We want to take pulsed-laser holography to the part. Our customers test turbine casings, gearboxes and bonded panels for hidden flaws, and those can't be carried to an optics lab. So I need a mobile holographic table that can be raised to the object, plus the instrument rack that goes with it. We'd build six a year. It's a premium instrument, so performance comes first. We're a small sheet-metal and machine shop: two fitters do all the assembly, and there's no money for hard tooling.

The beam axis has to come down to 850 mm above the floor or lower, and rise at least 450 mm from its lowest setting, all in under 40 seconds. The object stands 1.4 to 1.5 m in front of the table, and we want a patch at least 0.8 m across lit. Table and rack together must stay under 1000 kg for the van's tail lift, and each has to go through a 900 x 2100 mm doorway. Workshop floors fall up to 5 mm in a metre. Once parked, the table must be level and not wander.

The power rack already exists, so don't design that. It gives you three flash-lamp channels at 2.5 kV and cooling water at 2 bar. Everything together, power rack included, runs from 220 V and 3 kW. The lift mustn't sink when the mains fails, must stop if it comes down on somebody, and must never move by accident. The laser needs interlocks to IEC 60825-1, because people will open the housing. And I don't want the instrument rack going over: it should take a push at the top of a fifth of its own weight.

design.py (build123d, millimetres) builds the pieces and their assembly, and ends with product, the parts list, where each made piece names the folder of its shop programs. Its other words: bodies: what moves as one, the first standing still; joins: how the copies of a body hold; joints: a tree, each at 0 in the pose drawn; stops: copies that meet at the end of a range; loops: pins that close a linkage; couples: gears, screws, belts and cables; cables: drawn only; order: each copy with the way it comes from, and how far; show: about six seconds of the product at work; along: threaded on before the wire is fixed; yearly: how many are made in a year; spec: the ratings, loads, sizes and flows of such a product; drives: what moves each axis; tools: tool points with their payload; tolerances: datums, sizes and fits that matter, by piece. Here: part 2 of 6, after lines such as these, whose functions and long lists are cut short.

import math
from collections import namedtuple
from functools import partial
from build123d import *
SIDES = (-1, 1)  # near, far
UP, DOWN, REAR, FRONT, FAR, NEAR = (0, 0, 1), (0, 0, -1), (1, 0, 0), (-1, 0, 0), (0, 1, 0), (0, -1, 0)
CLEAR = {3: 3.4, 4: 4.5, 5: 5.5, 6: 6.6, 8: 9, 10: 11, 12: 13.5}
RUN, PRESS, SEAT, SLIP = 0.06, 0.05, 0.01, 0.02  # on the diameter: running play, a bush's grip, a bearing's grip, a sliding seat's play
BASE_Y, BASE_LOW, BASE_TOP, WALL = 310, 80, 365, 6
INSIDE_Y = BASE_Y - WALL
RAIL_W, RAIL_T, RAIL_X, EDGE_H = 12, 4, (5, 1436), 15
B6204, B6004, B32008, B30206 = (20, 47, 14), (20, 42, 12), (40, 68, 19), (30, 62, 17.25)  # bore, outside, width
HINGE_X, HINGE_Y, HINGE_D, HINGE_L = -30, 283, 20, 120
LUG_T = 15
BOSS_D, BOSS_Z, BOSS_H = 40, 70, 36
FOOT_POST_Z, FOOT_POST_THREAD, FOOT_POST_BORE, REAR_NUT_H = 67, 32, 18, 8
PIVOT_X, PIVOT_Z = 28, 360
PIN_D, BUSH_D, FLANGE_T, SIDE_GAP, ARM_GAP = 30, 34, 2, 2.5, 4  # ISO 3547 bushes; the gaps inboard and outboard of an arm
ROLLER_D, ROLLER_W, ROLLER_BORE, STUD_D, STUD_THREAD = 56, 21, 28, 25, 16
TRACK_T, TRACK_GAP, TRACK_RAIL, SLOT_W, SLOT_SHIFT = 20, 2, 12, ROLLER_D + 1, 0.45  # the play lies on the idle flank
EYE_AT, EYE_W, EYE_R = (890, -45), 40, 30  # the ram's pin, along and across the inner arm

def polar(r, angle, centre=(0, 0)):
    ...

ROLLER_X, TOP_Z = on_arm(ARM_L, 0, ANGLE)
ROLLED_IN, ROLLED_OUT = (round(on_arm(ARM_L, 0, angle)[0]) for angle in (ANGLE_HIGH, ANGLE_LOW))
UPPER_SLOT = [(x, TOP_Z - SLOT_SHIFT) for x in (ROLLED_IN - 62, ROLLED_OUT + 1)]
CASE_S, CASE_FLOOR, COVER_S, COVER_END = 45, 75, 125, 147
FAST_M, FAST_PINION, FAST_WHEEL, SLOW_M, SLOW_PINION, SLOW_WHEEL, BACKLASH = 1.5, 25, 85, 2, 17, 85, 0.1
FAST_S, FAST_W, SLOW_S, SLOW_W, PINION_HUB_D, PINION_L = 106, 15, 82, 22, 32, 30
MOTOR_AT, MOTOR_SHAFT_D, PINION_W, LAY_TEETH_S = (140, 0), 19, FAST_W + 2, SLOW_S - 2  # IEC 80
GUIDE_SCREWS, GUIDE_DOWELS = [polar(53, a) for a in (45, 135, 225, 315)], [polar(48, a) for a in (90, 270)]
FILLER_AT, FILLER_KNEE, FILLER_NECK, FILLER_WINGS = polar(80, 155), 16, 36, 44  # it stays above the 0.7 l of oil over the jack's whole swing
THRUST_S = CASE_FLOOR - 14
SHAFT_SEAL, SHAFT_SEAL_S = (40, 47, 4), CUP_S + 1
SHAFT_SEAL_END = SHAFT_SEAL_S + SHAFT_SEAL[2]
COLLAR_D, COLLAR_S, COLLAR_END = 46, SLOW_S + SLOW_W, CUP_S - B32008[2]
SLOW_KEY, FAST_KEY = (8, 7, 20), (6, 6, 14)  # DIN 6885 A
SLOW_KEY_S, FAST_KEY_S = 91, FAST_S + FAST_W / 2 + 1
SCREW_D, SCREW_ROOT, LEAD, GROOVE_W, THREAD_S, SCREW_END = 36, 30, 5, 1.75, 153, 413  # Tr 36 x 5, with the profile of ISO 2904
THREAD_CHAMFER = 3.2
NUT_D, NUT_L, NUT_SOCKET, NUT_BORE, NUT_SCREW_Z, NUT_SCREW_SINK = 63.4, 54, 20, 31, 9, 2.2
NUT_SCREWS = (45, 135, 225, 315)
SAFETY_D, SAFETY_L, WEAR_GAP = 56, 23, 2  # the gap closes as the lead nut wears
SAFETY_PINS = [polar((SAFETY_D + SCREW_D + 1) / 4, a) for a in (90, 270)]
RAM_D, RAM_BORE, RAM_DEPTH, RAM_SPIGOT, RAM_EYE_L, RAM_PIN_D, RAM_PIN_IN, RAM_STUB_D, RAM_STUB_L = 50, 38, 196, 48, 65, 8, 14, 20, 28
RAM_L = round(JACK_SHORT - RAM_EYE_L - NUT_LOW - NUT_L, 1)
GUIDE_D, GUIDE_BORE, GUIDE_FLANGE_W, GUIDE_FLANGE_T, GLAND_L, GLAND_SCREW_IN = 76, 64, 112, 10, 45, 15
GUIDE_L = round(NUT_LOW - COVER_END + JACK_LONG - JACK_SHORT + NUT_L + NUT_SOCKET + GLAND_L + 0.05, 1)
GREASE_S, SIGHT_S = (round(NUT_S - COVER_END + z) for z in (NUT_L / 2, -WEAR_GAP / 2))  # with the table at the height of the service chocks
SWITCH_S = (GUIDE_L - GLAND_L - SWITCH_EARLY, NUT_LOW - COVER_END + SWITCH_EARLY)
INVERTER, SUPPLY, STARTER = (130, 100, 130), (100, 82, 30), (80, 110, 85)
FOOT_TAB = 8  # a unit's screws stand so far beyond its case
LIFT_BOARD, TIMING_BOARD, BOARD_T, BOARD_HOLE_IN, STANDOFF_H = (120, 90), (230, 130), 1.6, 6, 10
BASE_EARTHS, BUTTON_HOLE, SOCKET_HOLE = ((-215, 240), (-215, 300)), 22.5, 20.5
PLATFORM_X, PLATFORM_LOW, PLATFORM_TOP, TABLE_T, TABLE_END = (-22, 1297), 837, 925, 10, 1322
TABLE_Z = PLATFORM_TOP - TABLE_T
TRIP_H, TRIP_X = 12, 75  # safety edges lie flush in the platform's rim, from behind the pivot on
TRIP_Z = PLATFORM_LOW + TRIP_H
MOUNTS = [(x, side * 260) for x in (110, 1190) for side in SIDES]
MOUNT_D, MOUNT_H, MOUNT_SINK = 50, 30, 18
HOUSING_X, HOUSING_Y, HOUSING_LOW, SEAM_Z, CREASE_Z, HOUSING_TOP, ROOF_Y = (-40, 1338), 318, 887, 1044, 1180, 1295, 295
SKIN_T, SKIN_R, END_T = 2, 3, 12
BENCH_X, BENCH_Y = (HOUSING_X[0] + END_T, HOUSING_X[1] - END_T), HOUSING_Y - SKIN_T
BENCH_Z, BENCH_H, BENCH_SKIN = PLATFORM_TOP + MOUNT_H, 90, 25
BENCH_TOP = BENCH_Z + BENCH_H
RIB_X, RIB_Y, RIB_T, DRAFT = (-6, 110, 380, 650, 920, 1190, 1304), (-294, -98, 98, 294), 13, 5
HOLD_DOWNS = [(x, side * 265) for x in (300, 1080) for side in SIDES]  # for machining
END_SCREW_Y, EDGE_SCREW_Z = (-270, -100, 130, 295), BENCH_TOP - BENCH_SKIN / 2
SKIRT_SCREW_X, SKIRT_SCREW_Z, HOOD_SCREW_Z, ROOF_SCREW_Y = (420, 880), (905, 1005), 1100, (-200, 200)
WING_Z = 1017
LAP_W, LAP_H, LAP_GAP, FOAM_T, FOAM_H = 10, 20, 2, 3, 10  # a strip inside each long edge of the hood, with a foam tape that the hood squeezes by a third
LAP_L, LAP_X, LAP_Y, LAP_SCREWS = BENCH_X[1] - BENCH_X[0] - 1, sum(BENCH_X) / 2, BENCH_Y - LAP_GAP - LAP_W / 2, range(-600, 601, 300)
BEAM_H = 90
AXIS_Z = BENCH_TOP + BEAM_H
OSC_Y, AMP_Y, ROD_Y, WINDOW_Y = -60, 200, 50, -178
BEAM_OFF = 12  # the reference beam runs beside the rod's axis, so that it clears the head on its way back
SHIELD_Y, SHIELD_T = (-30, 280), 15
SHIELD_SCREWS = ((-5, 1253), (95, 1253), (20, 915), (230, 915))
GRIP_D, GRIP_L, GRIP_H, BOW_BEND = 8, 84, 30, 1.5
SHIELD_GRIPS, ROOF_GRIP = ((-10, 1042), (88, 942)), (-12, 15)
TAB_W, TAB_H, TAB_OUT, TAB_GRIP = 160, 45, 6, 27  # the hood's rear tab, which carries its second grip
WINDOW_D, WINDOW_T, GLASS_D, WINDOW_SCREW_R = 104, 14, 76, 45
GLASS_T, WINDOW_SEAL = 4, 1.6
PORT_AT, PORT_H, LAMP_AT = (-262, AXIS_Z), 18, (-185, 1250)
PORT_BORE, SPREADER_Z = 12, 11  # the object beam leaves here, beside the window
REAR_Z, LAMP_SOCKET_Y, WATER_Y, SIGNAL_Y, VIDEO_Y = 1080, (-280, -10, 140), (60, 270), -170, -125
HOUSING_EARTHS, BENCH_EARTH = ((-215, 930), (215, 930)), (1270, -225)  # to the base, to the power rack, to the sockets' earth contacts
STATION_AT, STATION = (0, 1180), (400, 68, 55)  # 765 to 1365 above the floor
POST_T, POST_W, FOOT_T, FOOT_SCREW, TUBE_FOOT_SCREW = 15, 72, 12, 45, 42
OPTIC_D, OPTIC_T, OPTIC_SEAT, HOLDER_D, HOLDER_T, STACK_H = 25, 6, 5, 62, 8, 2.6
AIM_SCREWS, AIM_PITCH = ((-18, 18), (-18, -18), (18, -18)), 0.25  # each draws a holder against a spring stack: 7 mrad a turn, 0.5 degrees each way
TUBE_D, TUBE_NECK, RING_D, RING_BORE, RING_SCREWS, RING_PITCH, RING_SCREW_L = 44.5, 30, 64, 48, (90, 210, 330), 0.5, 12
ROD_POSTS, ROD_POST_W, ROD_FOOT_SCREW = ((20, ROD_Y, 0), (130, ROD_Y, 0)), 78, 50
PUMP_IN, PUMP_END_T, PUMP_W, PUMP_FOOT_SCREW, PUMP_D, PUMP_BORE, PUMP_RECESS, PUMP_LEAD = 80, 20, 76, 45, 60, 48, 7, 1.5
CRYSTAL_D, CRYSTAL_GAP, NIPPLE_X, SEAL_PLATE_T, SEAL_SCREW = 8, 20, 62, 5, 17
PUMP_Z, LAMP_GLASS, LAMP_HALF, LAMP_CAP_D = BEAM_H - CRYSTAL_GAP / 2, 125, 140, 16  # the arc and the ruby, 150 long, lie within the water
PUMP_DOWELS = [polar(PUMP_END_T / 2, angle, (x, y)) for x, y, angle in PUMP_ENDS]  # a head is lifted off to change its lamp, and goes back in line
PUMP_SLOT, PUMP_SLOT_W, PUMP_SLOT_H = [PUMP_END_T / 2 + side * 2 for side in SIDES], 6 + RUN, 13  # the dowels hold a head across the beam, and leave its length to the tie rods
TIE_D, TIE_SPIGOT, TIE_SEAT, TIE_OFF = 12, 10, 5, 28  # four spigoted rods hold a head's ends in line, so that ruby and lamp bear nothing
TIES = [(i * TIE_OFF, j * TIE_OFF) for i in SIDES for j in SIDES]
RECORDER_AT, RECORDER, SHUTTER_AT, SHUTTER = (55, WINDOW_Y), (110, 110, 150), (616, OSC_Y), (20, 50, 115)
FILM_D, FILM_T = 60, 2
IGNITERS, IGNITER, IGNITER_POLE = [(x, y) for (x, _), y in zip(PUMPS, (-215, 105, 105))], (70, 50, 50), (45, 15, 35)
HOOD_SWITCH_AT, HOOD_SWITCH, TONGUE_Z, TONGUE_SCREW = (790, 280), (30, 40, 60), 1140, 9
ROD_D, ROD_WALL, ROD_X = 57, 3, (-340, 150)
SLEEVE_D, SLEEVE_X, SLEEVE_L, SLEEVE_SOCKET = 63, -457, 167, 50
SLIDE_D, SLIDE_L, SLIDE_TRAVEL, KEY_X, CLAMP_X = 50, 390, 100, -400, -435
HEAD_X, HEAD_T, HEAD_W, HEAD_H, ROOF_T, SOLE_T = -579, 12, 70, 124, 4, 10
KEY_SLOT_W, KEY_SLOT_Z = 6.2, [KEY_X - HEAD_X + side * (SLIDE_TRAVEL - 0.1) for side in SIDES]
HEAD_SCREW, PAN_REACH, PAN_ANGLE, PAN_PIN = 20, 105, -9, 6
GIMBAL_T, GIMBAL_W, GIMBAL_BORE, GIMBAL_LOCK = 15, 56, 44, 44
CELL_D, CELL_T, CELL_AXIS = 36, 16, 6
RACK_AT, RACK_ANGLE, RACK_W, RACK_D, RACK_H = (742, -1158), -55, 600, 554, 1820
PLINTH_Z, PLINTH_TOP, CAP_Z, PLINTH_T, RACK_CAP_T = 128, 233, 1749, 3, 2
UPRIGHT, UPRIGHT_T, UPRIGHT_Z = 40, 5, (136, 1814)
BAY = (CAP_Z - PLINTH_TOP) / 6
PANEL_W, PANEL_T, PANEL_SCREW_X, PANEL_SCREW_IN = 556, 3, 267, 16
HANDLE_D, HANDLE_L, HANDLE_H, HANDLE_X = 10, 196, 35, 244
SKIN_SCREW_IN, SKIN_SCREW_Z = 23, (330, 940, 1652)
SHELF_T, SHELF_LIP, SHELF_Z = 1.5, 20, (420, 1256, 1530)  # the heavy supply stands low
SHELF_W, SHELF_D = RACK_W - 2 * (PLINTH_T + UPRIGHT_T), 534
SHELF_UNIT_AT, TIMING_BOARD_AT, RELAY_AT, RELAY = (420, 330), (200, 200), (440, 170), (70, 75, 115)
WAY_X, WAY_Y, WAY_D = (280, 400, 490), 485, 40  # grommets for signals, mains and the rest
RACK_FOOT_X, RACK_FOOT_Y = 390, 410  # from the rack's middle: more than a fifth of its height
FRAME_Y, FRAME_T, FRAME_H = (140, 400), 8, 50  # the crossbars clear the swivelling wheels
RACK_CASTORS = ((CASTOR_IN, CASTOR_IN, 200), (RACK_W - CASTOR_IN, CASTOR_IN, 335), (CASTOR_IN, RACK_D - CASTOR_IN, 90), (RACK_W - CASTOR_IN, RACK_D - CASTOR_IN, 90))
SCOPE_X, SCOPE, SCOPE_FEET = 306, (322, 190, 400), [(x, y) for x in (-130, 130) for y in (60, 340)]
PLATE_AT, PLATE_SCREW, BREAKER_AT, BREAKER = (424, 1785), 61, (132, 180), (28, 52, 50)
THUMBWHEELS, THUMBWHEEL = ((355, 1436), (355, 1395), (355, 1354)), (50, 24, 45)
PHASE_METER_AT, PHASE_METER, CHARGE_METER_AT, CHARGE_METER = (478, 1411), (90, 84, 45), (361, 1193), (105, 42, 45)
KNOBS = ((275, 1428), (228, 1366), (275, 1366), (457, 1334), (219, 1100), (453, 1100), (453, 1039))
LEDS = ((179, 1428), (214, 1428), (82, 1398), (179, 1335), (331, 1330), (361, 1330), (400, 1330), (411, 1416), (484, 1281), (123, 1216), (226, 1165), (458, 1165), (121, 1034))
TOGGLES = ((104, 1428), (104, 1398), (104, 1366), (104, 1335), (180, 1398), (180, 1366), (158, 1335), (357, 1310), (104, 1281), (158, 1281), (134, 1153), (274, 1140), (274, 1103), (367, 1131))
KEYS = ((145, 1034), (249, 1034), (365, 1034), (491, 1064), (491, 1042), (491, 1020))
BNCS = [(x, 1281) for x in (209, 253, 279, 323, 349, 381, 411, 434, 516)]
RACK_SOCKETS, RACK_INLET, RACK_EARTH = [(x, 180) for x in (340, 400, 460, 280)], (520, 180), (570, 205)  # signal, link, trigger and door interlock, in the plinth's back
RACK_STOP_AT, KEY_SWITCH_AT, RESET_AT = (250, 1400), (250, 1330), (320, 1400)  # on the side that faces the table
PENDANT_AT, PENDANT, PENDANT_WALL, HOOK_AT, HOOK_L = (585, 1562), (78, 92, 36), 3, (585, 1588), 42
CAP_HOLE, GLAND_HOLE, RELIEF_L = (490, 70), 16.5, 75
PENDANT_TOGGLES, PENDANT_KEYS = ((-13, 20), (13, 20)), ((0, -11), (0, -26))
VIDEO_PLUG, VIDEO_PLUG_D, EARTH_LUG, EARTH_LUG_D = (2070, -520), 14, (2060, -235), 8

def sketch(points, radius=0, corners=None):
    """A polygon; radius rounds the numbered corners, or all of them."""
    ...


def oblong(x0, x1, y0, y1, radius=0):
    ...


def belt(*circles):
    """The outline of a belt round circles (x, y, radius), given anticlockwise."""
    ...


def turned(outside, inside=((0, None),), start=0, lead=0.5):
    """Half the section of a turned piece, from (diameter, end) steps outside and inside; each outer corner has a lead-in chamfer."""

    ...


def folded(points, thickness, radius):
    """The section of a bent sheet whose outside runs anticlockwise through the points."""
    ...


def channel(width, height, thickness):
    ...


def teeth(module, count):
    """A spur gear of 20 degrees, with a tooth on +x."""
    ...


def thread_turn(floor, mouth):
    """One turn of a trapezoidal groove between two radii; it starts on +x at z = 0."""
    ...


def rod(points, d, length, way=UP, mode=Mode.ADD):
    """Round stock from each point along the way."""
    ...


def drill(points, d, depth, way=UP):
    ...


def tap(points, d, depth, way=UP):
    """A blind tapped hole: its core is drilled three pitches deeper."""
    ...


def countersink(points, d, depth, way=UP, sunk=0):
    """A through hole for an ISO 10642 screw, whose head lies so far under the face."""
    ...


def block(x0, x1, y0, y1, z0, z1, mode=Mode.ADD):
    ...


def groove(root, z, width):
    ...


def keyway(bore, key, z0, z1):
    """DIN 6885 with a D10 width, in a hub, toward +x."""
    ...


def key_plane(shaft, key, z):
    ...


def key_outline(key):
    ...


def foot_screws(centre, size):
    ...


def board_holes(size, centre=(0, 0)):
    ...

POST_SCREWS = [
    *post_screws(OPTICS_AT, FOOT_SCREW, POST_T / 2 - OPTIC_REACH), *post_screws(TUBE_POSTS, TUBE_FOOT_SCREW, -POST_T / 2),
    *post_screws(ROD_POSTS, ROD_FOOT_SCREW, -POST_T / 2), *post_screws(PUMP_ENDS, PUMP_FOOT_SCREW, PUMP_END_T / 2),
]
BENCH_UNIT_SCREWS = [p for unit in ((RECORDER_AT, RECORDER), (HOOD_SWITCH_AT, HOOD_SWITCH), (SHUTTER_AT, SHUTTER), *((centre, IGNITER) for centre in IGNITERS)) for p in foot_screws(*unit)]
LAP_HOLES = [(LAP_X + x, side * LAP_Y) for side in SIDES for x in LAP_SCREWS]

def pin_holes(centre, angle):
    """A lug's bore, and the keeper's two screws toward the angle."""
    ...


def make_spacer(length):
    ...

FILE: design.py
def make_lay_shaft():
    with BuildPart() as shaft:
        revolve(turned([(B6004[0] + SEAT, CASE_FLOOR), (26, FAST_S), (B6004[0] + SEAT, COVER_S + B6004[2])], start=CASE_FLOOR - B6004[2]), Axis.Z)
        extrude(Plane.XY.offset(LAY_TEETH_S) * teeth(SLOW_M, SLOW_PINION), FAST_S - LAY_TEETH_S)
        extrude(key_plane(B6004[0], FAST_KEY, FAST_KEY_S) * key_outline(FAST_KEY), FAST_KEY[1], mode=Mode.SUBTRACT)
    return shaft.part


def make_lay_spacer():
    return make_spacer(COVER_S - FAST_S - FAST_W - 1)


def make_motor_pinion():
    with BuildPart() as pinion:
        extrude(teeth(FAST_M, FAST_PINION), PINION_W)
        rod([(0, 0)], PINION_HUB_D, PINION_L)
        drill([(0, 0)], MOTOR_SHAFT_D, PINION_L)
        keyway(MOTOR_SHAFT_D, FAST_KEY, 0, PINION_L)
        drill([(0, 0, PINION_L - 6)], 5, PINION_HUB_D, FAR)
    return pinion.part


def make_lead_screw():
    journal = SHAFT_SEAL_END + 1
    with BuildPart() as screw:
        revolve(turned([(B30206[0] + SEAT, COLLAR_S), (COLLAR_D, COLLAR_END), (B32008[0] + SEAT, journal), (SCREW_D, SCREW_END)], start=THRUST_S + 1), Axis.Z)
        groove(SCREW_ROOT - 0.4, journal, THREAD_S - journal)
        for z, way in ((THREAD_S, 1), (SCREW_END, -1)):  # both ends are chamfered to the root, so the thread starts blunt
            corner = [(SCREW_D / 2 - THREAD_CHAMFER, z), (SCREW_D / 2 + 1, z), (SCREW_D / 2 + 1, z + way * (THREAD_CHAMFER + 1))]
            revolve(Plane.XZ * sketch(corner), Axis.Z, mode=Mode.SUBTRACT)
        extrude(key_plane(B30206[0], SLOW_KEY, SLOW_KEY_S) * key_outline(SLOW_KEY), SLOW_KEY[1], mode=Mode.SUBTRACT)
        turn = thread_turn(SCREW_ROOT / 2, SCREW_D / 2 + 0.5)
        add([Pos(0, 0, z) * turn for z in range(THREAD_S - LEAD, SCREW_END + LEAD, LEAD)], mode=Mode.SUBTRACT)
    return screw.part


def nut_thread(length):
    turn = thread_turn(SCREW_D / 2 + 0.5, NUT_BORE / 2 - 0.5)
    add([Pos(0, 0, z) * turn for z in range(-LEAD, length + LEAD, LEAD)], mode=Mode.SUBTRACT)


def make_lead_nut():
    with BuildPart() as nut:
        revolve(turned([(NUT_D, NUT_L + NUT_SOCKET)], [(NUT_BORE, NUT_L), (RAM_SPIGOT, None)]), Axis.Z)
        groove(NUT_D - 4, NUT_L / 2 - 4, 8)  # leads the nipple's grease to the hole
        for angle in NUT_SCREWS:
            countersink([(*polar(NUT_D / 2, angle), NUT_L + NUT_SCREW_Z)], 6, 10, (*polar(-1, angle), 0), NUT_SCREW_SINK)
        drill(SAFETY_PINS, 5 - SEAT, 13)
        drill([(0, 0, NUT_L / 2)], 5, NUT_D, FAR)
        nut_thread(NUT_L)
    return nut.part


def make_safety_nut():  # runs unloaded under the lead nut, and catches it if its thread wears through
    with BuildPart() as nut:
        revolve(turned([(SAFETY_D, SAFETY_L)], [(NUT_BORE, None)]), Axis.Z)
        drill(SAFETY_PINS, 5.2, SAFETY_L)
        nut_thread(SAFETY_L)
    return nut.part


def make_ram():
    with BuildPart() as ram:
        revolve(turned([(RAM_SPIGOT - 0.05, NUT_SOCKET + 1), (RAM_D - 0.1, RAM_L), (RAM_STUB_D - 0.05, RAM_L + RAM_STUB_L)], [(RAM_BORE, RAM_DEPTH), (0, None)]), Axis.Z)
        for angle in NUT_SCREWS:
            drill([(0, 0, NUT_SCREW_Z)], 6, RAM_D, (*polar(1, angle), 0))
        drill([(-RAM_D, 0, RAM_L + RAM_PIN_IN)], RAM_PIN_D, 2 * RAM_D, REAR)  # the shoulder takes the thrust, this pin the screw's torque
    return ram.part


def make_ram_eye():
    with BuildPart() as eye:
        extrude(sketch([(-RAM_EYE_L, -RAM_D / 2), (0, -EYE_R), (EYE_R, -EYE_R), (EYE_R, EYE_R), (0, EYE_R), (-RAM_EYE_L, RAM_D / 2)], EYE_R - 2, (2, 3)), EYE_W)
        drill([(0, 0)], BUSH_D, EYE_W)
        drill([(-RAM_EYE_L, 0, EYE_W / 2)], RAM_STUB_D, RAM_STUB_L + 8, REAR)
        drill([(RAM_PIN_IN - RAM_EYE_L, 0)], RAM_PIN_D, EYE_W)
    return eye.part


def make_guide_tube():
    with BuildPart() as tube:
        rod([(0, 0, 1)], GUIDE_D, GUIDE_L - 1)  # it stands back from the flange's face
        drill([(0, 0)], GUIDE_BORE, GUIDE_L)
        for way in (REAR, FAR, FRONT, NEAR):
            drill([(0, 0, GUIDE_L - GLAND_SCREW_IN)], CLEAR[8], GUIDE_D, way)
        drill([(0, 0, GREASE_S)], 6, GUIDE_D, FAR)
        drill([(0, 0, SIGHT_S)], 10, GUIDE_D, FAR)  # for a feeler gauge between the two nuts
        drill([(0, 0, s) for s in SWITCH_S], 12, GUIDE_D, FRONT)  # M12 x 1
    return tube.part


def make_guide_flange():  # faced and dowelled from the tube's bore after welding
    half = GUIDE_FLANGE_W / 2
    with BuildPart() as flange:
        extrude(oblong(-half, half, -half, half, 20), GUIDE_FLANGE_T)
        drill([(0, 0)], GUIDE_D + 0.4, GUIDE_FLANGE_T)
        drill(GUIDE_SCREWS, CLEAR[8], GUIDE_FLANGE_T)
        drill(GUIDE_DOWELS, 6 + SEAT, GUIDE_FLANGE_T)
    return flange.part


def make_gland():  # guides the ram, and is its upper stop
    with BuildPart() as gland:
        revolve(turned([(GUIDE_BORE - 0.3, GLAND_L), (GUIDE_D - 2, GLAND_L + 8)], [(RAM_D, None)]), Axis.Z)
        for way in (REAR, FAR, FRONT, NEAR):
            drill([(0, 0, GLAND_L - GLAND_SCREW_IN)], 8, GUIDE_D, way)
    return gland.part


# ---- Platform


def make_platform_side():
    front, rear = PLATFORM_X
    with BuildPart() as side:
        extrude(sketch([(front, PLATFORM_LOW), (TRIP_X, PLATFORM_LOW), (TRIP_X, TRIP_Z), (rear, TRIP_Z), (rear, PLATFORM_TOP), (front, PLATFORM_TOP)], 2), WALL)
        drill([(PIVOT_X, TOP_Z)], PIN_D, WALL)
    return side.part


def make_platform_front():
    with BuildPart() as front:
        extrude(oblong(-INSIDE_Y, INSIDE_Y, TRIP_Z, PLATFORM_TOP), WALL)
    return front.part


def make_platform_table():
    with BuildPart() as table:
        extrude(oblong(PLATFORM_X[0] + WALL, TABLE_END, -INSIDE_Y, INSIDE_Y), TABLE_T)
        for x in (180, 660):
            extrude(oblong(x, x + 400, -180, 180, 40), TABLE_T, mode=Mode.SUBTRACT)
        drill(MOUNTS, CLEAR[10], TABLE_T)
    return table.part


def make_platform_lug():
    with BuildPart() as lug:
        extrude(sketch([(0, TOP_Z - 25), (2 * PIVOT_X, TOP_Z - 25), (2 * PIVOT_X, TABLE_Z), (0, TABLE_Z)], 25, (0, 1)), LUG_T)
        pin_holes((PIVOT_X, TOP_Z), 90)
    return lug.part


def make_upper_track():
    with BuildPart() as track:
        extrude(oblong(ROLLED_IN - 14, TABLE_END + 2, TOP_Z - ROLLER_D / 2 - TRACK_RAIL, TABLE_Z, 2), TRACK_T)
        extrude(belt(*[(*end, SLOT_W / 2) for end in UPPER_SLOT]), TRACK_T, mode=Mode.SUBTRACT)
    return track.part


# ---- Optical unit


def ribs(stock=0):
    """The ribbed underside of the bench, with a boss over each mount."""
    under, half = BENCH_H - BENCH_SKIN, RIB_T / 2
    root, pad = Plane((0, 0, under), REAR, DOWN), MOUNT_D / 2 + 9
    extrude(root * oblong(RIB_X[0] - RIB_T, RIB_X[-1] + RIB_T, RIB_Y[0] - RIB_T, RIB_Y[-1] + RIB_T, 20), under - 2, taper=DRAFT)
    for x0, x1 in zip(RIB_X, RIB_X[1:]):
        for y0, y1 in zip(RIB_Y, RIB_Y[1:]):
            with BuildPart(mode=Mode.PRIVATE) as pocket:
                extrude(oblong(x0 + half, x1 - half, y0 + half, y1 - half, 17), under, taper=DRAFT)
                fillet(pocket.edges().group_by(Axis.Z)[-1], 6)
            add(pocket.part, mode=Mode.SUBTRACT)
    for x, y in MOUNTS:
        extrude(root * oblong(x - pad, x + pad, y - pad - 6, y + pad + 6, 10), under + stock, taper=DRAFT)


def make_bench():
    edge = EDGE_SCREW_Z - BENCH_Z
    with BuildPart() as bench:
        block(*BENCH_X, -BENCH_Y, BENCH_Y, BENCH_H - BENCH_SKIN, BENCH_H)
        ribs()
        drill(MOUNTS, CLEAR[10], BENCH_H)
        drill(HOLD_DOWNS, CLEAR[6], BENCH_H)
        drill([(x, y, BENCH_H) for x, y in MOUNTS], MOUNT_SINK, MOUNT_SINK, DOWN)
        tap([(x, y, BENCH_H) for x, y in POST_SCREWS], 6, 15, DOWN)
        tap([(x, y, BENCH_H) for x, y in (*BENCH_UNIT_SCREWS, BENCH_EARTH)], 5, 12, DOWN)
        tap([(x, y, BENCH_H) for x, y in LAP_HOLES], 4, 12, DOWN)
        drill([(x, y, BENCH_H) for x, y in PUMP_DOWELS], 6 - SEAT, 16, DOWN)
        for side, x in zip(SIDES, BENCH_X):
            tap([(x, y, edge) for y in END_SCREW_Y], 8, 16, (-side, 0, 0))
            tap([(along, side * BENCH_Y, edge) for along in SKIRT_SCREW_X], 5, 11, (0, -side, 0))
    return bench.part


def end_plate(skirt_screws):
    """What both ends share: the inside of the hood, and the screws of bench, skirts and hood."""
    slope = math.atan2(HOUSING_Y - ROOF_Y, HOUSING_TOP - CREASE_Z)
    half = [(BENCH_Y, HOUSING_LOW), (BENCH_Y, CREASE_Z - SKIN_T * math.tan(slope / 2)), (ROOF_Y - SKIN_T * math.tan(math.pi / 4 - slope / 2), HOUSING_TOP - SKIN_T)]
    extrude(sketch(half + [(-y, z) for y, z in half[::-1]], SKIN_R + 1, (1, 2, 3, 4)), END_T)
    drill([(y, EDGE_SCREW_Z) for y in END_SCREW_Y], CLEAR[8], END_T)
    for side in SIDES:
        tap([(side * BENCH_Y, z, END_T / 2) for z in (*skirt_screws, HOOD_SCREW_Z)], 5, 11, (-side, 0, 0))
    tap([(y, HOUSING_TOP - SKIN_T, END_T / 2) for y in ROOF_SCREW_Y], 5, 11, NEAR)


WINDOW_SCREWS = [polar(WINDOW_SCREW_R, angle) for angle in (90, 210, 330)]


def make_front_plate():
    with BuildPart() as plate:
        end_plate(SKIRT_SCREW_Z)
        drill([(ROD_Y, AXIS_Z)], ROD_D + 1, END_T)
        drill([(WINDOW_Y, AXIS_Z)], GLASS_D - 8, END_T)
        drill([(WINDOW_Y + y, AXIS_Z + z) for y, z in WINDOW_SCREWS], 4, END_T)
        drill(SHIELD_SCREWS, 6, END_T)
        drill([PORT_AT], 20, END_T)  # M20 x 1.5
        drill([LAMP_AT], 16, END_T)  # M16 x 1
    return plate.part


def make_rear_plate():
    with BuildPart() as plate:
        end_plate((SKIRT_SCREW_Z[0], WING_Z))
        drill([(y, REAR_Z) for y in (*LAMP_SOCKET_Y, SIGNAL_Y)], 20, END_T)  # M20 x 1.5
        drill([(y, REAR_Z) for y in WATER_Y], 16, END_T)  # M16 x 1.5
        drill([(VIDEO_Y, REAR_Z)], 10, END_T)  # M10 x 0.75
        drill([*HOUSING_EARTHS, *foot_screws(STATION_AT, STATION)], 5, END_T)
    return plate.part


def make_shield():
    near, far = SHIELD_Y
    with BuildPart() as shield:
        extrude(sketch([(near + 35, HOUSING_LOW), (far - 35, HOUSING_LOW), (far, HOUSING_LOW + 75), (far, HOUSING_TOP), (near, HOUSING_TOP), (near, HOUSING_LOW + 75)], 5), SHIELD_T)
        drill([(ROD_Y, AXIS_Z)], ROD_D + 1, SHIELD_T)
        drill([(y, EDGE_SCREW_Z) for y in END_SCREW_Y if near < y < far], 16, SHIELD_T)
        drill(SHIELD_SCREWS, CLEAR[6], SHIELD_T)
        countersink([(y, z + side * GRIP_L / 2, SHIELD_T) for y, z in SHIELD_GRIPS for side in SIDES], 5, SHIELD_T, DOWN)
    return shield.part


END_X = (HOUSING_X[0] + END_T / 2, HOUSING_X[1] - END_T / 2)
SKIRT_SCREWS = [(END_X[0], z) for z in SKIRT_SCREW_Z] + [(x, EDGE_SCREW_Z) for x in SKIRT_SCREW_X] + [(END_X[1], z) for z in (SKIRT_SCREW_Z[0], WING_Z)]
TAB_X = HOUSING_X[1] + TAB_OUT


def make_skirt():
    with BuildPart() as skirt:
        extrude(oblong(*HOUSING_X, HOUSING_LOW, SEAM_Z - 1, 1), SKIN_T)
        drill(SKIRT_SCREWS, CLEAR[5], SKIN_T)
    return skirt.part


def make_hood():
    """Drawn on its roof."""
    half = [(ROOF_Y, 0), (HOUSING_Y, HOUSING_TOP - CREASE_Z), (HOUSING_Y, HOUSING_TOP - SEAM_Z - 1)]
    with BuildPart() as hood:
        extrude(Plane.YZ.offset(HOUSING_X[0]) * folded([(-y, z) for y, z in half[::-1]] + half, SKIN_T, SKIN_R), HOUSING_X[1] - HOUSING_X[0], dir=REAR)
        drill([(x, -HOUSING_Y, HOUSING_TOP - HOOD_SCREW_Z) for x in END_X], CLEAR[5], 2 * HOUSING_Y, FAR)
        drill([(x, y) for x in END_X for y in ROOF_SCREW_Y] + [(ROOF_GRIP[0], side * GRIP_L / 2 - ROOF_GRIP[1]) for side in SIDES], CLEAR[5], SKIN_T)
        extrude(Plane.XZ * folded([(HOUSING_X[1] - 1, 0), (TAB_X, 0), (TAB_X, TAB_H)], SKIN_T, SKIN_R), TAB_W / 2, both=True)
        drill([(TAB_X, side * GRIP_L / 2, TAB_GRIP) for side in SIDES], CLEAR[5], SKIN_T, FRONT)
        drill([(HOOD_SWITCH_AT[0] + side * TONGUE_SCREW, -HOUSING_Y, HOUSING_TOP - TONGUE_Z) for side in SIDES], CLEAR[5], SKIN_T, FAR)
    return hood.part


def make_bow(d, length, height):
    with BuildPart() as bow:
        with BuildLine():
            FilletPolyline((-length / 2, 0, 0), (-length / 2, 0, height), (length / 2, 0, height), (length / 2, 0, 0), radius=BOW_BEND * d)
        with BuildSketch(Plane((-length / 2, 0, 0))):
            Circle(d / 2)
        sweep()
        tap([(side * length / 2, 0) for side in SIDES], 5, 11)
    return bow.part


def make_grip():
    return make_bow(GRIP_D, GRIP_L, GRIP_H)


def make_window_ring():
    with BuildPart() as ring:
        revolve(turned([(WINDOW_D, WINDOW_T)], [(GLASS_D + 0.4, GLASS_T + WINDOW_SEAL), (GLASS_D - 6, None)]), Axis.Z)
        drill(WINDOW_SCREWS, CLEAR[4], WINDOW_T)
    return ring.part


def make_port_cap():  # holds the object beam's spreader
    with BuildPart() as cap:
        revolve(turned([(20, 0), (46, PORT_H)], [(PORT_BORE, SPREADER_Z), (OPTIC_D + 0.1, None)], start=-11, lead=1), Axis.Z)
        groove(17.5, -3, 3)
    return cap.part

def make_lap_strip():
    with BuildPart() as strip:
        Box(LAP_W, LAP_H, LAP_L)
        drill([(0, -LAP_H / 2, z) for z in LAP_SCREWS], CLEAR[4], LAP_H, FAR)
    return strip.part


# ---- Laser bench


def post(width, thick, spread, height=BEAM_H):
    """An upright with a round head and a foot for two M6 screws; it faces +z."""
    toe, half = spread + 10, width / 2
    with BuildSketch() as outline:
        with BuildLine():
            Polyline((-half, height), (-half, FOOT_T), (-toe, FOOT_T), (-toe, 0), (toe, 0), (toe, FOOT_T), (half, FOOT_T), (half, height))
            CenterArc((0, height), half, 0, 180)
        make_face()
    extrude(outline.sketch, thick)
    drill([(side * spread, FOOT_T, thick / 2) for side in SIDES], CLEAR[6], FOOT_T, NEAR)


def make_optic_post():
    with BuildPart() as part:
        post(POST_W, POST_T, FOOT_SCREW)
        extrude(belt((-21, BEAM_H, 8), (21, BEAM_H, 8)), POST_T, mode=Mode.SUBTRACT)  # passes a beam at 45 degrees too
        drill([(x, BEAM_H + y) for x, y in AIM_SCREWS], CLEAR[4], POST_T)
    return part.part


def make_optic_holder():
    with BuildPart() as holder:
        revolve(turned([(HOLDER_D, HOLDER_T)], [(OPTIC_D - 3, HOLDER_T - OPTIC_SEAT), (OPTIC_D + 0.1, None)]), Axis.Z)
        drill(AIM_SCREWS, 4, HOLDER_T)
    return holder.part


def make_tube_post():  # three fine screws in each of two rings centre and aim a tube
    with BuildPart() as part:
        post(TUBE_NECK, POST_T, TUBE_FOOT_SCREW)
        rod([(0, BEAM_H)], RING_D, POST_T)
        drill([(0, BEAM_H)], RING_BORE, POST_T)
        for angle in RING_SCREWS:
            drill([(0, BEAM_H, POST_T / 2)], 6, RING_D, (*polar(1, angle), 0))
    return part.part


def make_rod_post():
    with BuildPart() as part:
        post(ROD_POST_W, POST_T, ROD_FOOT_SCREW)
        drill([(0, BEAM_H)], ROD_D + 0.2, POST_T)
        drill([(0, BEAM_H, POST_T / 2)], 6, ROD_POST_W, FAR)
    return part.part


CRYSTALS = [(0, side * CRYSTAL_GAP / 2) for side in SIDES]  # lamp, rod


def make_pump_end():
    toe = PUMP_FOOT_SCREW + 10
    half = [(toe, 0), (toe, FOOT_T), (PUMP_W / 2, FOOT_T), (PUMP_W / 2, PUMP_Z + PUMP_W / 2)]
    with BuildPart() as end:
        extrude(sketch(half + [(-x, y) for x, y in half[::-1]], PUMP_W / 2 - TIE_OFF, (3, 4)), PUMP_END_T)
        drill([(side * PUMP_FOOT_SCREW, FOOT_T, PUMP_END_T / 2) for side in SIDES], CLEAR[6], FOOT_T, NEAR)
        drill([(x, PUMP_Z + y) for x, y in TIES], TIE_SPIGOT, TIE_SEAT)
        drill([(x, PUMP_Z + y) for x, y in TIES], CLEAR[5], PUMP_END_T)
        drill([(0, PUMP_Z)], PUMP_D + 0.2, PUMP_RECESS)
        with Locations((0, PUMP_Z)):  # leads the O-ring in
            Cone(PUMP_D / 2 + 0.1 + PUMP_LEAD * math.tan(math.radians(30)), PUMP_D / 2 + 0.1, PUMP_LEAD, align=(Align.CENTER, Align.CENTER, Align.MIN), mode=Mode.SUBTRACT)
        extrude(Plane.XZ * belt(*[(0, z, PUMP_SLOT_W / 2) for z in PUMP_SLOT]), PUMP_SLOT_H, FAR, mode=Mode.SUBTRACT)
        drill([(0, PUMP_Z + y) for _, y in CRYSTALS], CRYSTAL_D + 0.2, PUMP_END_T)
        drill([(0, PUMP_Z + y, PUMP_END_T) for _, y in CRYSTALS], CRYSTAL_D + 3.2, 2.5, DOWN)  # O-ring 8 x 2
        tap([(side * SEAL_SCREW, PUMP_Z, PUMP_END_T) for side in SIDES], 4, 7, DOWN)
    return end.part


PUMP_HALF, PUMP_SEAL_Z, PUMP_GROOVE_W = PUMP_IN + PUMP_RECESS - 0.5, PUMP_IN + 3.2, 2.8


def make_pump_tube():  # its bore is the reflector
    with BuildPart() as tube:
        revolve(turned([(PUMP_D, PUMP_HALF)], [(PUMP_BORE, None)], start=-PUMP_HALF), Axis.Z)
        for side in SIDES:
            groove(PUMP_D - 3, side * PUMP_SEAL_Z - PUMP_GROOVE_W / 2, PUMP_GROOVE_W)  # O-ring 57 x 2, squeezed 20%
        drill([(0, 0, side * NIPPLE_X) for side in SIDES], 10, PUMP_D, FAR)  # M10 x 1
    return tube.part


def make_tie_rod():
    end = PUMP_IN + TIE_SEAT - 0.5
    with BuildPart() as tie:
        revolve(turned([(TIE_SPIGOT - 2 * SLIP, -PUMP_IN), (TIE_D, PUMP_IN), (TIE_SPIGOT - 2 * SLIP, end)], start=-end, lead=0.3), Axis.Z)
        for side in SIDES:
            tap([(0, 0, side * end)], 5, 12, (0, 0, -side))
    return tie.part


def make_seal_plate():
    with BuildPart() as plate:
        rod([(0, 0)], 50, SEAL_PLATE_T)
        drill(CRYSTALS, CRYSTAL_D + 0.5, SEAL_PLATE_T)
        drill([(side * SEAL_SCREW, 0) for side in SIDES], CLEAR[4], SEAL_PLATE_T)
    return plate.part


# ---- Rod and head


def make_rod_tube():
    with BuildPart() as tube:
        rod([(0, 0)], ROD_D, ROD_X[1] - ROD_X[0])
        drill([(0, 0)], ROD_D - 2 * ROD_WALL, ROD_X[1] - ROD_X[0])
    return tube.part


def make_rod_collar():
    with BuildPart() as collar:
        revolve(turned([(68, 15)], [(ROD_D + 0.2, None)]), Axis.Z)
        drill([(0, 0, 7.5)], 5, 40, FAR)
    return collar.part


def make_rod_sleeve():
    with BuildPart() as sleeve:
        revolve(turned([(SLEEVE_D, SLEEVE_L)], [(SLIDE_D + 0.2, SLEEVE_L - SLEEVE_SOCKET), (ROD_D + 0.2, None)]), Axis.Z)
        drill([(0, 0, CLAMP_X - SLEEVE_X)], 6, SLEEVE_D, FAR)
        drill([(0, 0, KEY_X - SLEEVE_X)], 6, SLEEVE_D, REAR)
    return sleeve.part


def make_slide_tube():
    with BuildPart() as tube:
        rod([(0, 0)], SLIDE_D, SLIDE_L)
        drill([(0, 0)], SLIDE_D - 2 * ROD_WALL, SLIDE_L)
        slot = belt(*[(z, 0, KEY_SLOT_W / 2) for z in KEY_SLOT_Z])
        extrude(Plane((0, 0, 0), x_dir=UP, z_dir=REAR) * slot, SLIDE_D, mode=Mode.SUBTRACT)
    return tube.part


def make_head_back():
    with BuildPart() as back:
        extrude(oblong(-HEAD_W / 2, HEAD_W / 2, -HEAD_H / 2, HEAD_H / 2), HEAD_T)
        drill([(0, 0)], SLIDE_D + 0.1, HEAD_T)
        drill([(0, 0, HEAD_T / 2)], 5, HEAD_W, REAR)
        drill([(-HEAD_W / 2 - 9, 0)], 30, HEAD_T)  # clears the beam on its way back
        for end in SIDES:
            tap([(side * HEAD_SCREW, end * HEAD_H / 2, HEAD_T / 2) for side in SIDES], 4, 12, (0, -end, 0))
    return back.part


def make_head_plate(thick, hand):
    with BuildPart() as plate:
        extrude(belt((-PAN_REACH, hand * BEAM_OFF, 16), (HEAD_T - 2, 2 - HEAD_W / 2, 2), (HEAD_T - 2, HEAD_W / 2 - 2, 2)), thick)
        drill([(-PAN_REACH, hand * BEAM_OFF)], PAN_PIN - 3 * SEAT, thick)
        countersink([(HEAD_T / 2, side * HEAD_SCREW, thick) for side in SIDES], 4, thick, DOWN)
    return plate.part


def make_head_roof():
    return make_head_plate(ROOF_T, -1)


def make_head_sole():
    return make_head_plate(SOLE_T, 1)


def make_gimbal():
    half = HEAD_H / 2 - 0.2
    with BuildPart() as gimbal:
        extrude(sketch([(x * i, y * j) for i, j in ((1, 1), (-1, 1), (-1, -1), (1, -1)) for x, y in ((GIMBAL_W / 2, 20), (10, half))[:: i * j]], 3), GIMBAL_T)
        drill([(0, 0)], GIMBAL_BORE, GIMBAL_T)
        drill([(-GIMBAL_W, 0, GIMBAL_T / 2)], 6, 2 * GIMBAL_W, REAR)
        for end in SIDES:
            drill([(0, end * half, GIMBAL_T / 2)], PAN_PIN + 0.05, 30, (0, -end, 0))
            drill([(0, end * GIMBAL_LOCK)], 4, GIMBAL_T / 2)
    return gimbal.part


def make_mirror_cell():
    with BuildPart() as cell:
        revolve(turned([(CELL_D, CELL_T)], [(0, CELL_T - 4), (OPTIC_D + 0.1, None)]), Axis.Z)
        for side in SIDES:
            tap([(side * CELL_D / 2, 0, CELL_AXIS)], 4, 9, (-side, 0, 0))
    return cell.part


def make_tilt_knob():
    neck = (GIMBAL_W - CELL_D) / 2 + 0.6
    with BuildPart() as knob:
        revolve(turned([(4, 0), (6 - RUN, neck), (18, neck + 12)], start=-7, lead=0.3), Axis.Z)
        groove(3, -1.5, 1.5)
    return knob.part


# ---- Rack


def tray(width, depth, height, thick):
    """A pan with four flanges; the front and back ones lap the corners."""
    inset = 2.25 * thick + 1
    extrude(Plane.XZ * channel(width, height, thick), depth / 2 - inset, both=True)
    extrude(Plane.YZ * channel(depth, height, thick), width / 2 - inset, both=True)
    for side in SIDES:
        block(-width / 2, width / 2, side * depth / 2, side * (depth / 2 - thick), inset + thick, height)


def make_plinth():
    with BuildPart() as plinth:
        tray(RACK_W, RACK_D, PLINTH_TOP - PLINTH_Z, PLINTH_T)
        drill([(x - RACK_W / 2, y - RACK_D / 2) for x, y, _ in RACK_CASTORS], 13, PLINTH_T)
        extrude(Plane.XZ.offset(RACK_D / 2) * cut_out((BREAKER_AT[0] - RACK_W / 2, BREAKER_AT[1] - PLINTH_Z), BREAKER), -PLINTH_T, mode=Mode.SUBTRACT)
        drill([(x - RACK_W / 2, RACK_D / 2, z - PLINTH_Z) for x, z in (*RACK_SOCKETS, RACK_INLET)], SOCKET_HOLE, PLINTH_T, NEAR)
    return plinth.part


def make_rack_crossbar():
    half = RACK_FOOT_X - FRAME_T / 2
    with BuildPart() as bar:
        extrude(oblong(-half, half, PLINTH_Z - FRAME_H, PLINTH_Z), FRAME_T)
    return bar.part


def make_rack_rail():
    half = RACK_FOOT_Y - BOSS_D / 2
    with BuildPart() as rail:
        extrude(oblong(RACK_D / 2 - half, RACK_D / 2 + half, PLINTH_Z - FRAME_H, PLINTH_Z), FRAME_T)
    return rail.part


def make_rack_post():  # tapped for the same levelling foot as the table's rear posts
    with BuildPart() as post:
        revolve(turned([(BOSS_D, PLINTH_Z - FOOT_POST_Z)], [(LEVELLING_FOOT_M, FOOT_POST_THREAD), (FOOT_POST_BORE, None)]), Axis.Z)
    return post.part


def make_rack_cap():
    less = 2 * (PLINTH_T - RACK_CAP_T)
    with BuildPart() as cap:
        tray(RACK_W - less, RACK_D - less, RACK_H - CAP_Z, RACK_CAP_T)
        for x in range(-200, 201, 50):  # vents
            extrude(belt((x, -180, 4), (x, -60, 4)), RACK_CAP_T, mode=Mode.SUBTRACT)
        drill([(CAP_HOLE[0] - RACK_W / 2, RACK_D / 2 - CAP_HOLE[1])], GLAND_HOLE, RACK_CAP_T)  # pendant's cable
        drill([(PLATE_AT[0] + side * PLATE_SCREW - RACK_W / 2, RACK_D / 2, RACK_H - PLATE_AT[1]) for side in SIDES], 2.3, PLINTH_T, NEAR)
    return cap.part


def bay_z(bay):
    return PLINTH_TOP + bay * BAY


PANEL_SCREW_Z = [bay_z(bay) + z for bay in range(6) for z in (PANEL_SCREW_IN, BAY - PANEL_SCREW_IN)]


def make_upright(along_x, along_y, clear=()):
    """An angle with its corner on the z axis. Each leg's M5 holes: their distance from the rack's corner, and their heights."""
    with BuildPart() as upright:
        block(0, UPRIGHT, 0, UPRIGHT_T, *UPRIGHT_Z)
        block(0, UPRIGHT_T, 0, UPRIGHT, *UPRIGHT_Z)
        drill([(along_x[0] - PLINTH_T, 0, z) for z in along_x[1]], 5, UPRIGHT_T, FAR)
        drill([(0, along_y[0] - PLINTH_T, z) for z in along_y[1]], 5, UPRIGHT_T, REAR)
        if clear:
            drill(clear, CLEAR[5], UPRIGHT_T, REAR)
    return upright.part


PANEL_ROW, SKIN_ROW = (RACK_W / 2 - PANEL_SCREW_X, PANEL_SCREW_Z), (SKIN_SCREW_IN, SKIN_SCREW_Z)


def make_left_upright():
    return make_upright(PANEL_ROW, SKIN_ROW)


def make_right_upright():
    return make_upright(SKIN_ROW, PANEL_ROW, [(0, RACK_W - PLINTH_T - HOOK_AT[0], HOOK_AT[1])])


def make_back_upright():
    with BuildPart() as upright:
        add(make_upright(SKIN_ROW, SKIN_ROW))
        drill([(RACK_W - PLINTH_T - RACK_EARTH[0], 0, RACK_EARTH[1])], 5, UPRIGHT_T, FAR)
    return upright.part


def make_rack_skin(width, thick, vents=False):
    with BuildPart() as skin:
        extrude(oblong(PLINTH_T, width - PLINTH_T, PLINTH_TOP + 0.5, CAP_Z - 0.5, 1), thick)
        drill([(x, z) for x in (SKIN_SCREW_IN, width - SKIN_SCREW_IN) for z in SKIN_SCREW_Z], CLEAR[5], thick)
        for z in range(300, 420, 20) if vents else ():
            extrude(belt((150, z, 4), (width - 150, z, 4)), thick, mode=Mode.SUBTRACT)
    return skin.part


def make_rack_side():
    return make_rack_skin(RACK_D, SKIN_T)


def make_stop_side():
    with BuildPart() as side:
        add(make_rack_side())
        drill([RACK_STOP_AT, KEY_SWITCH_AT, RESET_AT], BUTTON_HOLE, SKIN_T)
    return side.part


def make_rack_back():
    return make_rack_skin(RACK_W, PANEL_T, vents=True)


def make_shelf():  # drawn on its top
    local = lambda points: [(x - RACK_W / 2, RACK_D / 2 - y) for x, y in points]
    with BuildPart() as shelf:
        extrude(Plane.XZ * channel(SHELF_W, SHELF_LIP, SHELF_T), SHELF_D / 2, both=True)
        drill(local([(SCOPE_X + x, y) for x, y in SCOPE_FEET] + foot_screws(SHELF_UNIT_AT, SUPPLY) + foot_screws(RELAY_AT, RELAY)), CLEAR[5], SHELF_T)
        drill(local(board_holes(TIMING_BOARD, TIMING_BOARD_AT)), CLEAR[3], SHELF_T)
        drill(local([(x, WAY_Y) for x in WAY_X]), WAY_D, SHELF_T)
        extrude(oblong(-240, -70, -SHELF_D / 2 + 25, -SHELF_D / 2 + 105, 15), SHELF_T, mode=Mode.SUBTRACT)  # warm air rises here
    return shelf.part


def cut_out(centre, size):
    """The hole for a snap-in unit."""
    return oblong(centre[0] - size[0] / 2 + 2, centre[0] + size[0] / 2 - 2, centre[1] - size[1] / 2 + 2, centre[1] + size[1] / 2 - 2)


def make_panel(bay):
    low = bay_z(bay)
    here = lambda points: [(x - RACK_W / 2, z - low) for x, z in points if low < z < low + BAY]
    with BuildPart() as panel:
        extrude(oblong(-PANEL_W / 2, PANEL_W / 2, 0.75, BAY - 0.75, 1), PANEL_T)
        drill([(side * PANEL_SCREW_X, z) for side in SIDES for z in (PANEL_SCREW_IN, BAY - PANEL_SCREW_IN)], CLEAR[5], PANEL_T)
        drill([(side * HANDLE_X, BAY / 2 + end * HANDLE_L / 2) for side in SIDES for end in SIDES], CLEAR[5], PANEL_T)
        for points, d in ((KNOBS, 9.3), (BNCS, 10.3), (LEDS, 8.3), (TOGGLES, 6.3), (KEYS, 7.3)):
            if here(points):
                drill(here(points), d, PANEL_T)
        for points, size in ((THUMBWHEELS, THUMBWHEEL), ([PHASE_METER_AT], PHASE_METER), ([CHARGE_METER_AT], CHARGE_METER), ([(SCOPE_X, SHELF_Z[2] + SCOPE[1] / 2)], (SCOPE[0] + 7, SCOPE[1] + 7))):
            for centre in here(points):
                extrude(cut_out(centre, size), PANEL_T, mode=Mode.SUBTRACT)
    return panel.part


def make_blank_panel():
    return make_panel(0)


def make_recorder_panel():
    return make_panel(3)


def make_timing_panel():
    return make_panel(4)


def make_scope_panel():
    return make_panel(5)


def make_handle():
    return make_bow(HANDLE_D, HANDLE_L, HANDLE_H)


def make_name_plate():
    with BuildPart() as plate:
        extrude(oblong(-66, 66, -12, 12, 2), 1)
        drill([(side * PLATE_SCREW, 0) for side in SIDES], 3.2, 1)
    return plate.part


def make_pendant_hook():
    with BuildPart() as hook:
        revolve(turned([(5, 0), (12, HOOK_L + PANEL_T + PENDANT_WALL + 3)], start=-12), Axis.Z)
        groove(3.8, -1.5, 1.5)
        groove(6, HOOK_L + PANEL_T - 0.3, PENDANT_WALL + 0.6)
    return hook.part


PENDANT_SCREWS = [(i * (PENDANT[0] / 2 - 6), j * (PENDANT[1] / 2 - 6)) for i in SIDES for j in SIDES]
KEYHOLE = (HOOK_AT[0] - PENDANT_AT[0], HOOK_AT[1] - PENDANT_AT[1])


def make_pendant_case():
    w, h, deep = PENDANT[0] / 2, PENDANT[1] / 2, PENDANT[2]
    with BuildPart() as case:
        extrude(oblong(-w, w, -h, h, 6), deep)
        extrude(Plane.XY.offset(PENDANT_WALL) * oblong(PENDANT_WALL - w, w - PENDANT_WALL, PENDANT_WALL - h, h - PENDANT_WALL, 3), deep, mode=Mode.SUBTRACT)
        rod(PENDANT_SCREWS, 9, deep)
        drill([(x, y, deep) for x, y in PENDANT_SCREWS], 2.3, 12, DOWN)
        drill([(0, h, deep / 2)], GLAND_HOLE, PENDANT_WALL, NEAR)
        extrude(belt((KEYHOLE[0], KEYHOLE[1] - 0.3, 3.3), (KEYHOLE[0], KEYHOLE[1] - 12, 3.3)), PENDANT_WALL, mode=Mode.SUBTRACT)  # keyhole
        drill([(KEYHOLE[0], KEYHOLE[1] - 12)], 13, PENDANT_WALL)
    return case.part


def make_pendant_lid():
    with BuildPart() as lid:
        extrude(oblong(-PENDANT[0] / 2, PENDANT[0] / 2, -PENDANT[1] / 2, PENDANT[1] / 2, 6), PANEL_T)
        drill(PENDANT_SCREWS, 3.3, PANEL_T)
        drill(PENDANT_TOGGLES, 6.3, PANEL_T)
        drill(PENDANT_KEYS, 7.3, PANEL_T)
    return lid.part


def make_board(size):
    with BuildPart() as board:
        extrude(oblong(-size[0] / 2, size[0] / 2, -size[1] / 2, size[1] / 2), BOARD_T)
        drill(board_holes(size), 3.2, BOARD_T)
    return board.part


def make_lift_board():
    return make_board(LIFT_BOARD)


def make_timing_board():
    return make_board(TIMING_BOARD)


# ---- Standard parts and bought units

KEY_SIZE = {3: 2.5, 4: 3, 5: 4, 6: 5, 8: 6, 10: 8, 12: 10}
SPANNER = {5: 8, 6: 10, 10: 16, 12: 18, 16: 24, 20: 30}


def hexagon(across, z, height, mode=Mode.ADD):
    extrude(Plane.XY.offset(z) * sketch([polar(across / math.sqrt(3), 60 * k) for k in range(6)]), height, mode=mode)


def make_cap_screw(d, length):  # ISO 4762
    with BuildPart() as screw:
        revolve(turned([(d, 0), ({4: 7, 5: 8.5, 6: 10, 8: 13, 10: 16}[d], d)], start=-length, lead=0.4), Axis.Z)
        hexagon(KEY_SIZE[d], d / 2, d / 2, Mode.SUBTRACT)
    return screw.part


def make_hex_bolt(d, length):  # ISO 4017
    with BuildPart() as bolt:
        revolve(turned([(d, 0)], start=-length), Axis.Z)
        hexagon(SPANNER[d], 0, {6: 4, 10: 6.4, 12: 7.5}[d])
    return bolt.part


def make_button_screw(d, length):  # ISO 7380
    head = {5: 9.5, 6: 10.5, 8: 14}[d] / 2
    with BuildPart() as screw:
        revolve(Plane.XZ * sketch([(0, -length), (d / 2, -length), (d / 2, 0), (head, 0), (head, 0.15 * d), (0.7 * head, 0.43 * d), (0.42 * d, 0.55 * d), (0, 0.55 * d)]), Axis.Z)
        hexagon(0.62 * d, 0.2 * d, d, Mode.SUBTRACT)
    return screw.part


def make_pan_screw(d, length):  # ISO 7045, ISO 7049
    with BuildPart() as screw:
        revolve(turned([(d, 0), (1.9 * d, 0.75 * d)], start=-length, lead=0.1 * d), Axis.Z)
        for half in ((0.45 * d, 0.08 * d), (0.08 * d, 0.45 * d)):
            block(-half[0], half[0], -half[1], half[1], 0.35 * d, d, Mode.SUBTRACT)
    return screw.part


def make_sunk_screw(d, length):  # ISO 10642
    with BuildPart() as screw:
        revolve(Plane.XZ * sketch([(0, -length), (d / 2, -length), (d / 2, -0.62 * d), (1.12 * d, 0), (0, 0)]), Axis.Z)
        hexagon(0.64 * d, -0.4 * d, d, Mode.SUBTRACT)
    return screw.part


def make_set_screw(d, length):  # ISO 4026
    with BuildPart() as screw:
        revolve(turned([(d, 0)], start=-length, lead=0.4), Axis.Z)
        hexagon(d / 2, -min(0.6 * d, length / 2), d, Mode.SUBTRACT)
    return screw.part


def make_thumb_screw(d, length):  # DIN 653
    with BuildPart() as screw:
        revolve(turned([(d, 0), (4 * d, 0.85 * d)], start=-length, lead=0.4), Axis.Z)
    return screw.part


def make_shoulder_screw():  # ISO 7379
    with BuildPart() as screw:
        revolve(turned([(16, -HINGE_L), (HINGE_D - 0.04, 0), (30, 14)], start=-HINGE_L - 22), Axis.Z)
        hexagon(10, 6, 8, Mode.SUBTRACT)
    return screw.part


def make_nut(d, height, across=None):
    with BuildPart() as nut:
        hexagon(across or SPANNER[d], 0, height)
        drill([(0, 0)], d, height)
    return nut.part


def make_lock_nut(d):  # ISO 7040
    height, collar = {10: (8.4, 11.4), 12: (10.8, 14.4), 16: (14.8, 19.6)}[d]
    with BuildPart() as nut:
        hexagon(SPANNER[d], 0, height)
        rod([(0, 0)], 0.9 * SPANNER[d], collar)
        drill([(0, 0)], d, collar)
    return nut.part


def make_ring(bore, outside, height, start=0):
    with BuildPart() as ring:
        revolve(turned([(outside, start + height)], [(bore, None)], start=start, lead=min(0.3, height / 3)), Axis.Z)
    return ring.part


def make_circlip(root, back, lug, thick):  # DIN 471: its groove, its width at the back and at the lugs
    with BuildPart() as clip:
        rod([(-0.2 * back, 0)], root + 1.6 * back, thick)
        block(0, root / 2 + lug, -1.5 - lug, 1.5 + lug, 0, thick)
        drill([(0, 0)], root, thick)
        block(0, root, -1.5, 1.5, 0, thick, Mode.SUBTRACT)
        drill([((root + lug) / 2, side * (1.5 + lug / 2)) for side in SIDES], 0.4 * lug, thick)
    return clip.part


def make_inner_ring(bearing):
    return make_ring(bearing[0], 0.68 * bearing[0] + 0.32 * bearing[1], bearing[2])


def make_outer_ring(bearing):
    return make_ring(0.68 * bearing[0] + 0.32 * bearing[1] + 0.2, bearing[1], bearing[2])


def make_key(key):
    with BuildPart() as part:
        extrude(key_outline(key), key[1])
    return part.part


def make_round(*steps, start=0, bore=0):
    """A bought part that is round: (diameter, end) steps along z."""
    with BuildPart() as part:
        revolve(turned(steps, [(bore, None)], start=start, lead=0.4), Axis.Z)
    return part.part


def make_o_ring(bore, cord):
    with BuildPart() as ring:
        Torus((bore + cord) / 2, cord / 2)
    return ring.part


def make_bush(bore, outside, length, flange=0):
    """ISO 3547: wrapped, with a PTFE lining that runs dry; pressed into its H7 seat, it has this bore."""
    under = FLANGE_T * bool(flange)
    with BuildPart() as bush:
        revolve(turned([(flange, 0)] * bool(flange) + [(outside + PRESS, length - under)], [(bore, None)], start=-under), Axis.Z)
    return bush.part


def make_push_on(d, start, end, *inside):
    """A cap with (diameter, end) steps inside."""
    with BuildPart() as cap:
        revolve(turned([(d, end)], [*inside, (0, None)], start=start, lead=0.4), Axis.Z)
    return cap.part


def make_safety_edge():
    with BuildPart() as edge:
        extrude(Plane.YZ.offset(RAIL_X[0]) * sketch([(-RAIL_W / 2, 0), (RAIL_W / 2, 0), (RAIL_W / 2, EDGE_H), (-RAIL_W / 2, EDGE_H)], RAIL_W / 2 - 0.5, (2, 3)), RAIL_X[1] - RAIL_X[0], dir=REAR)
    return edge.part


def make_trip_edge(length):
    """A safety edge that hangs under z = 0, along x."""
    with BuildPart() as edge:
        extrude(Plane.YZ * sketch([(-WALL / 2, -TRIP_H), (WALL / 2, -TRIP_H), (WALL / 2, 0), (-WALL / 2, 0)], WALL / 2 - 0.5, (0, 1)), length, dir=REAR)
    return edge.part


def make_foam_tape():
    with BuildPart() as tape:
        Box(FOAM_T, FOAM_H, LAP_L)
    return tape.part


def make_shaft_seal():  # its lip faces the oil, toward -z
    bore, outside, width = SHAFT_SEAL[0] / 2, (SHAFT_SEAL[1] + PRESS) / 2, SHAFT_SEAL[2]
    with BuildPart() as seal:
        revolve(Plane.XZ * sketch([(outside - 1, 0), (outside, 0), (outside, width), (bore + 0.6, width), (bore - 0.2, 1), (bore + 0.4, 0.3), (bore + 1.2, 0.3), (bore + 1.6, width - 1.2), (outside - 1, width - 1.2)]), Axis.Z)
    return seal.part


def make_oil_filler():
    """An elbow of 45 degrees, leaning toward +y, with a winged cap."""
    neck = Plane((0, 0, FILLER_KNEE), x_dir=REAR, z_dir=(0, 1, 1))
    with BuildPart() as filler:
        revolve(turned([(12, FILLER_KNEE)], start=-10), Axis.Z)
        hexagon(17, 0, 6)
        with Locations(neck):
            Sphere(8)
        rod([neck.origin], 12, FILLER_NECK, neck.z_dir)
        rod([neck.offset(FILLER_NECK - 14).origin], 18, 11, neck.z_dir)
        extrude(neck.offset(FILLER_NECK - 11) * belt(*[(*polar(FILLER_WINGS / 2 - 3, angle), 3) for angle in (60, 240)]), 7)
        drill([(0, 0, -10)], 8, FILLER_KNEE + 10)
    return filler.part


def make_spreader():
    with BuildPart() as lens:
        revolve(turned([(OPTIC_D, OPTIC_T)], lead=0.4), Axis.Z)
        with Locations((0, 0, -7.3), (0, 0, OPTIC_T + 7.3)):
            Sphere(8.6, mode=Mode.SUBTRACT)
    return lens.part


def make_earth_lug():
    with BuildPart() as lug:
        rod([(0, 0)], EARTH_LUG_D, 14)
        extrude(Plane.XZ * oblong(-5.5, 5.5, 12, 30, 4), 0.75, both=True)
        drill([(0, -1, 24)], 6.4, 2, FAR)
    return lug.part


def make_mount():
    with BuildPart() as mount:
        revolve(turned([(10, 0), (MOUNT_D, 2.5), (MOUNT_D - 3, MOUNT_H - 2.5), (MOUNT_D, MOUNT_H)], [(0, MOUNT_H - 9), (10, None)], start=-28, lead=0.4), Axis.Z)
    return mount.part


def cased(size):
    """A case on a foot plate with a hole at each end."""
    x, y, height = size[0] / 2, size[1] / 2, size[2]
    extrude(oblong(-x, x, -y, y, 3), height)
    block(-x - FOOT_TAB - 6, x + FOOT_TAB + 6, -min(y, 30), min(y, 30), 0, 3)
    drill(foot_screws((0, 0), size), CLEAR[5], 3)


def make_unit(size):
    """Inverter, supply or starter: louvres in the top and a terminal strip on the far side."""
    with BuildPart() as unit:
        cased(size)
        for x in range(-24, 25, 12):
            block(x - 2, x + 2, -size[1] / 3, size[1] / 3, size[2] - 2, size[2], Mode.SUBTRACT)
        block(-30, 30, size[1] / 2, size[1] / 2 + 12, 8, 22)
    return unit.part


def make_recorder():
    with BuildPart() as recorder:
        cased(RECORDER)
        drill([(-RECORDER[0] / 2, 0, BEAM_H)], FILM_D, RECORDER[0], REAR)  # the camera looks through its film
    return recorder.part


def make_hood_switch():
    with BuildPart() as switch:
        cased(HOOD_SWITCH)
        block(-8, 8, -2, 2, HOOD_SWITCH[2] - 24, HOOD_SWITCH[2], Mode.SUBTRACT)
    return switch.part


def make_switch_tongue():
    reach = BENCH_Y - HOOD_SWITCH_AT[1] + 1
    with BuildPart() as tongue:
        block(-15, 15, -7, 7, 0, reach)
        block(-7, 7, BENCH_TOP + HOOD_SWITCH[2] - 20 - TONGUE_Z, 0, reach - 2, reach)
        drill([(side * TONGUE_SCREW, 0) for side in SIDES], 5, 14)
    return tongue.part


def make_shutter():
    with BuildPart() as shutter:
        cased(SHUTTER)
        drill([(-SHUTTER[0], 0, BEAM_H)], 10, 2 * SHUTTER[0], REAR)
    return shutter.part


def make_igniter():
    with BuildPart() as igniter:
        cased(IGNITER)
        rod([(-IGNITER_POLE[0], *IGNITER_POLE[1:])], 14, 2 * IGNITER_POLE[0], REAR)  # a pole at each end, so that the leads stay under the beams
    return igniter.part


def make_station():
    with BuildPart() as station:
        cased(STATION)
    return station.part
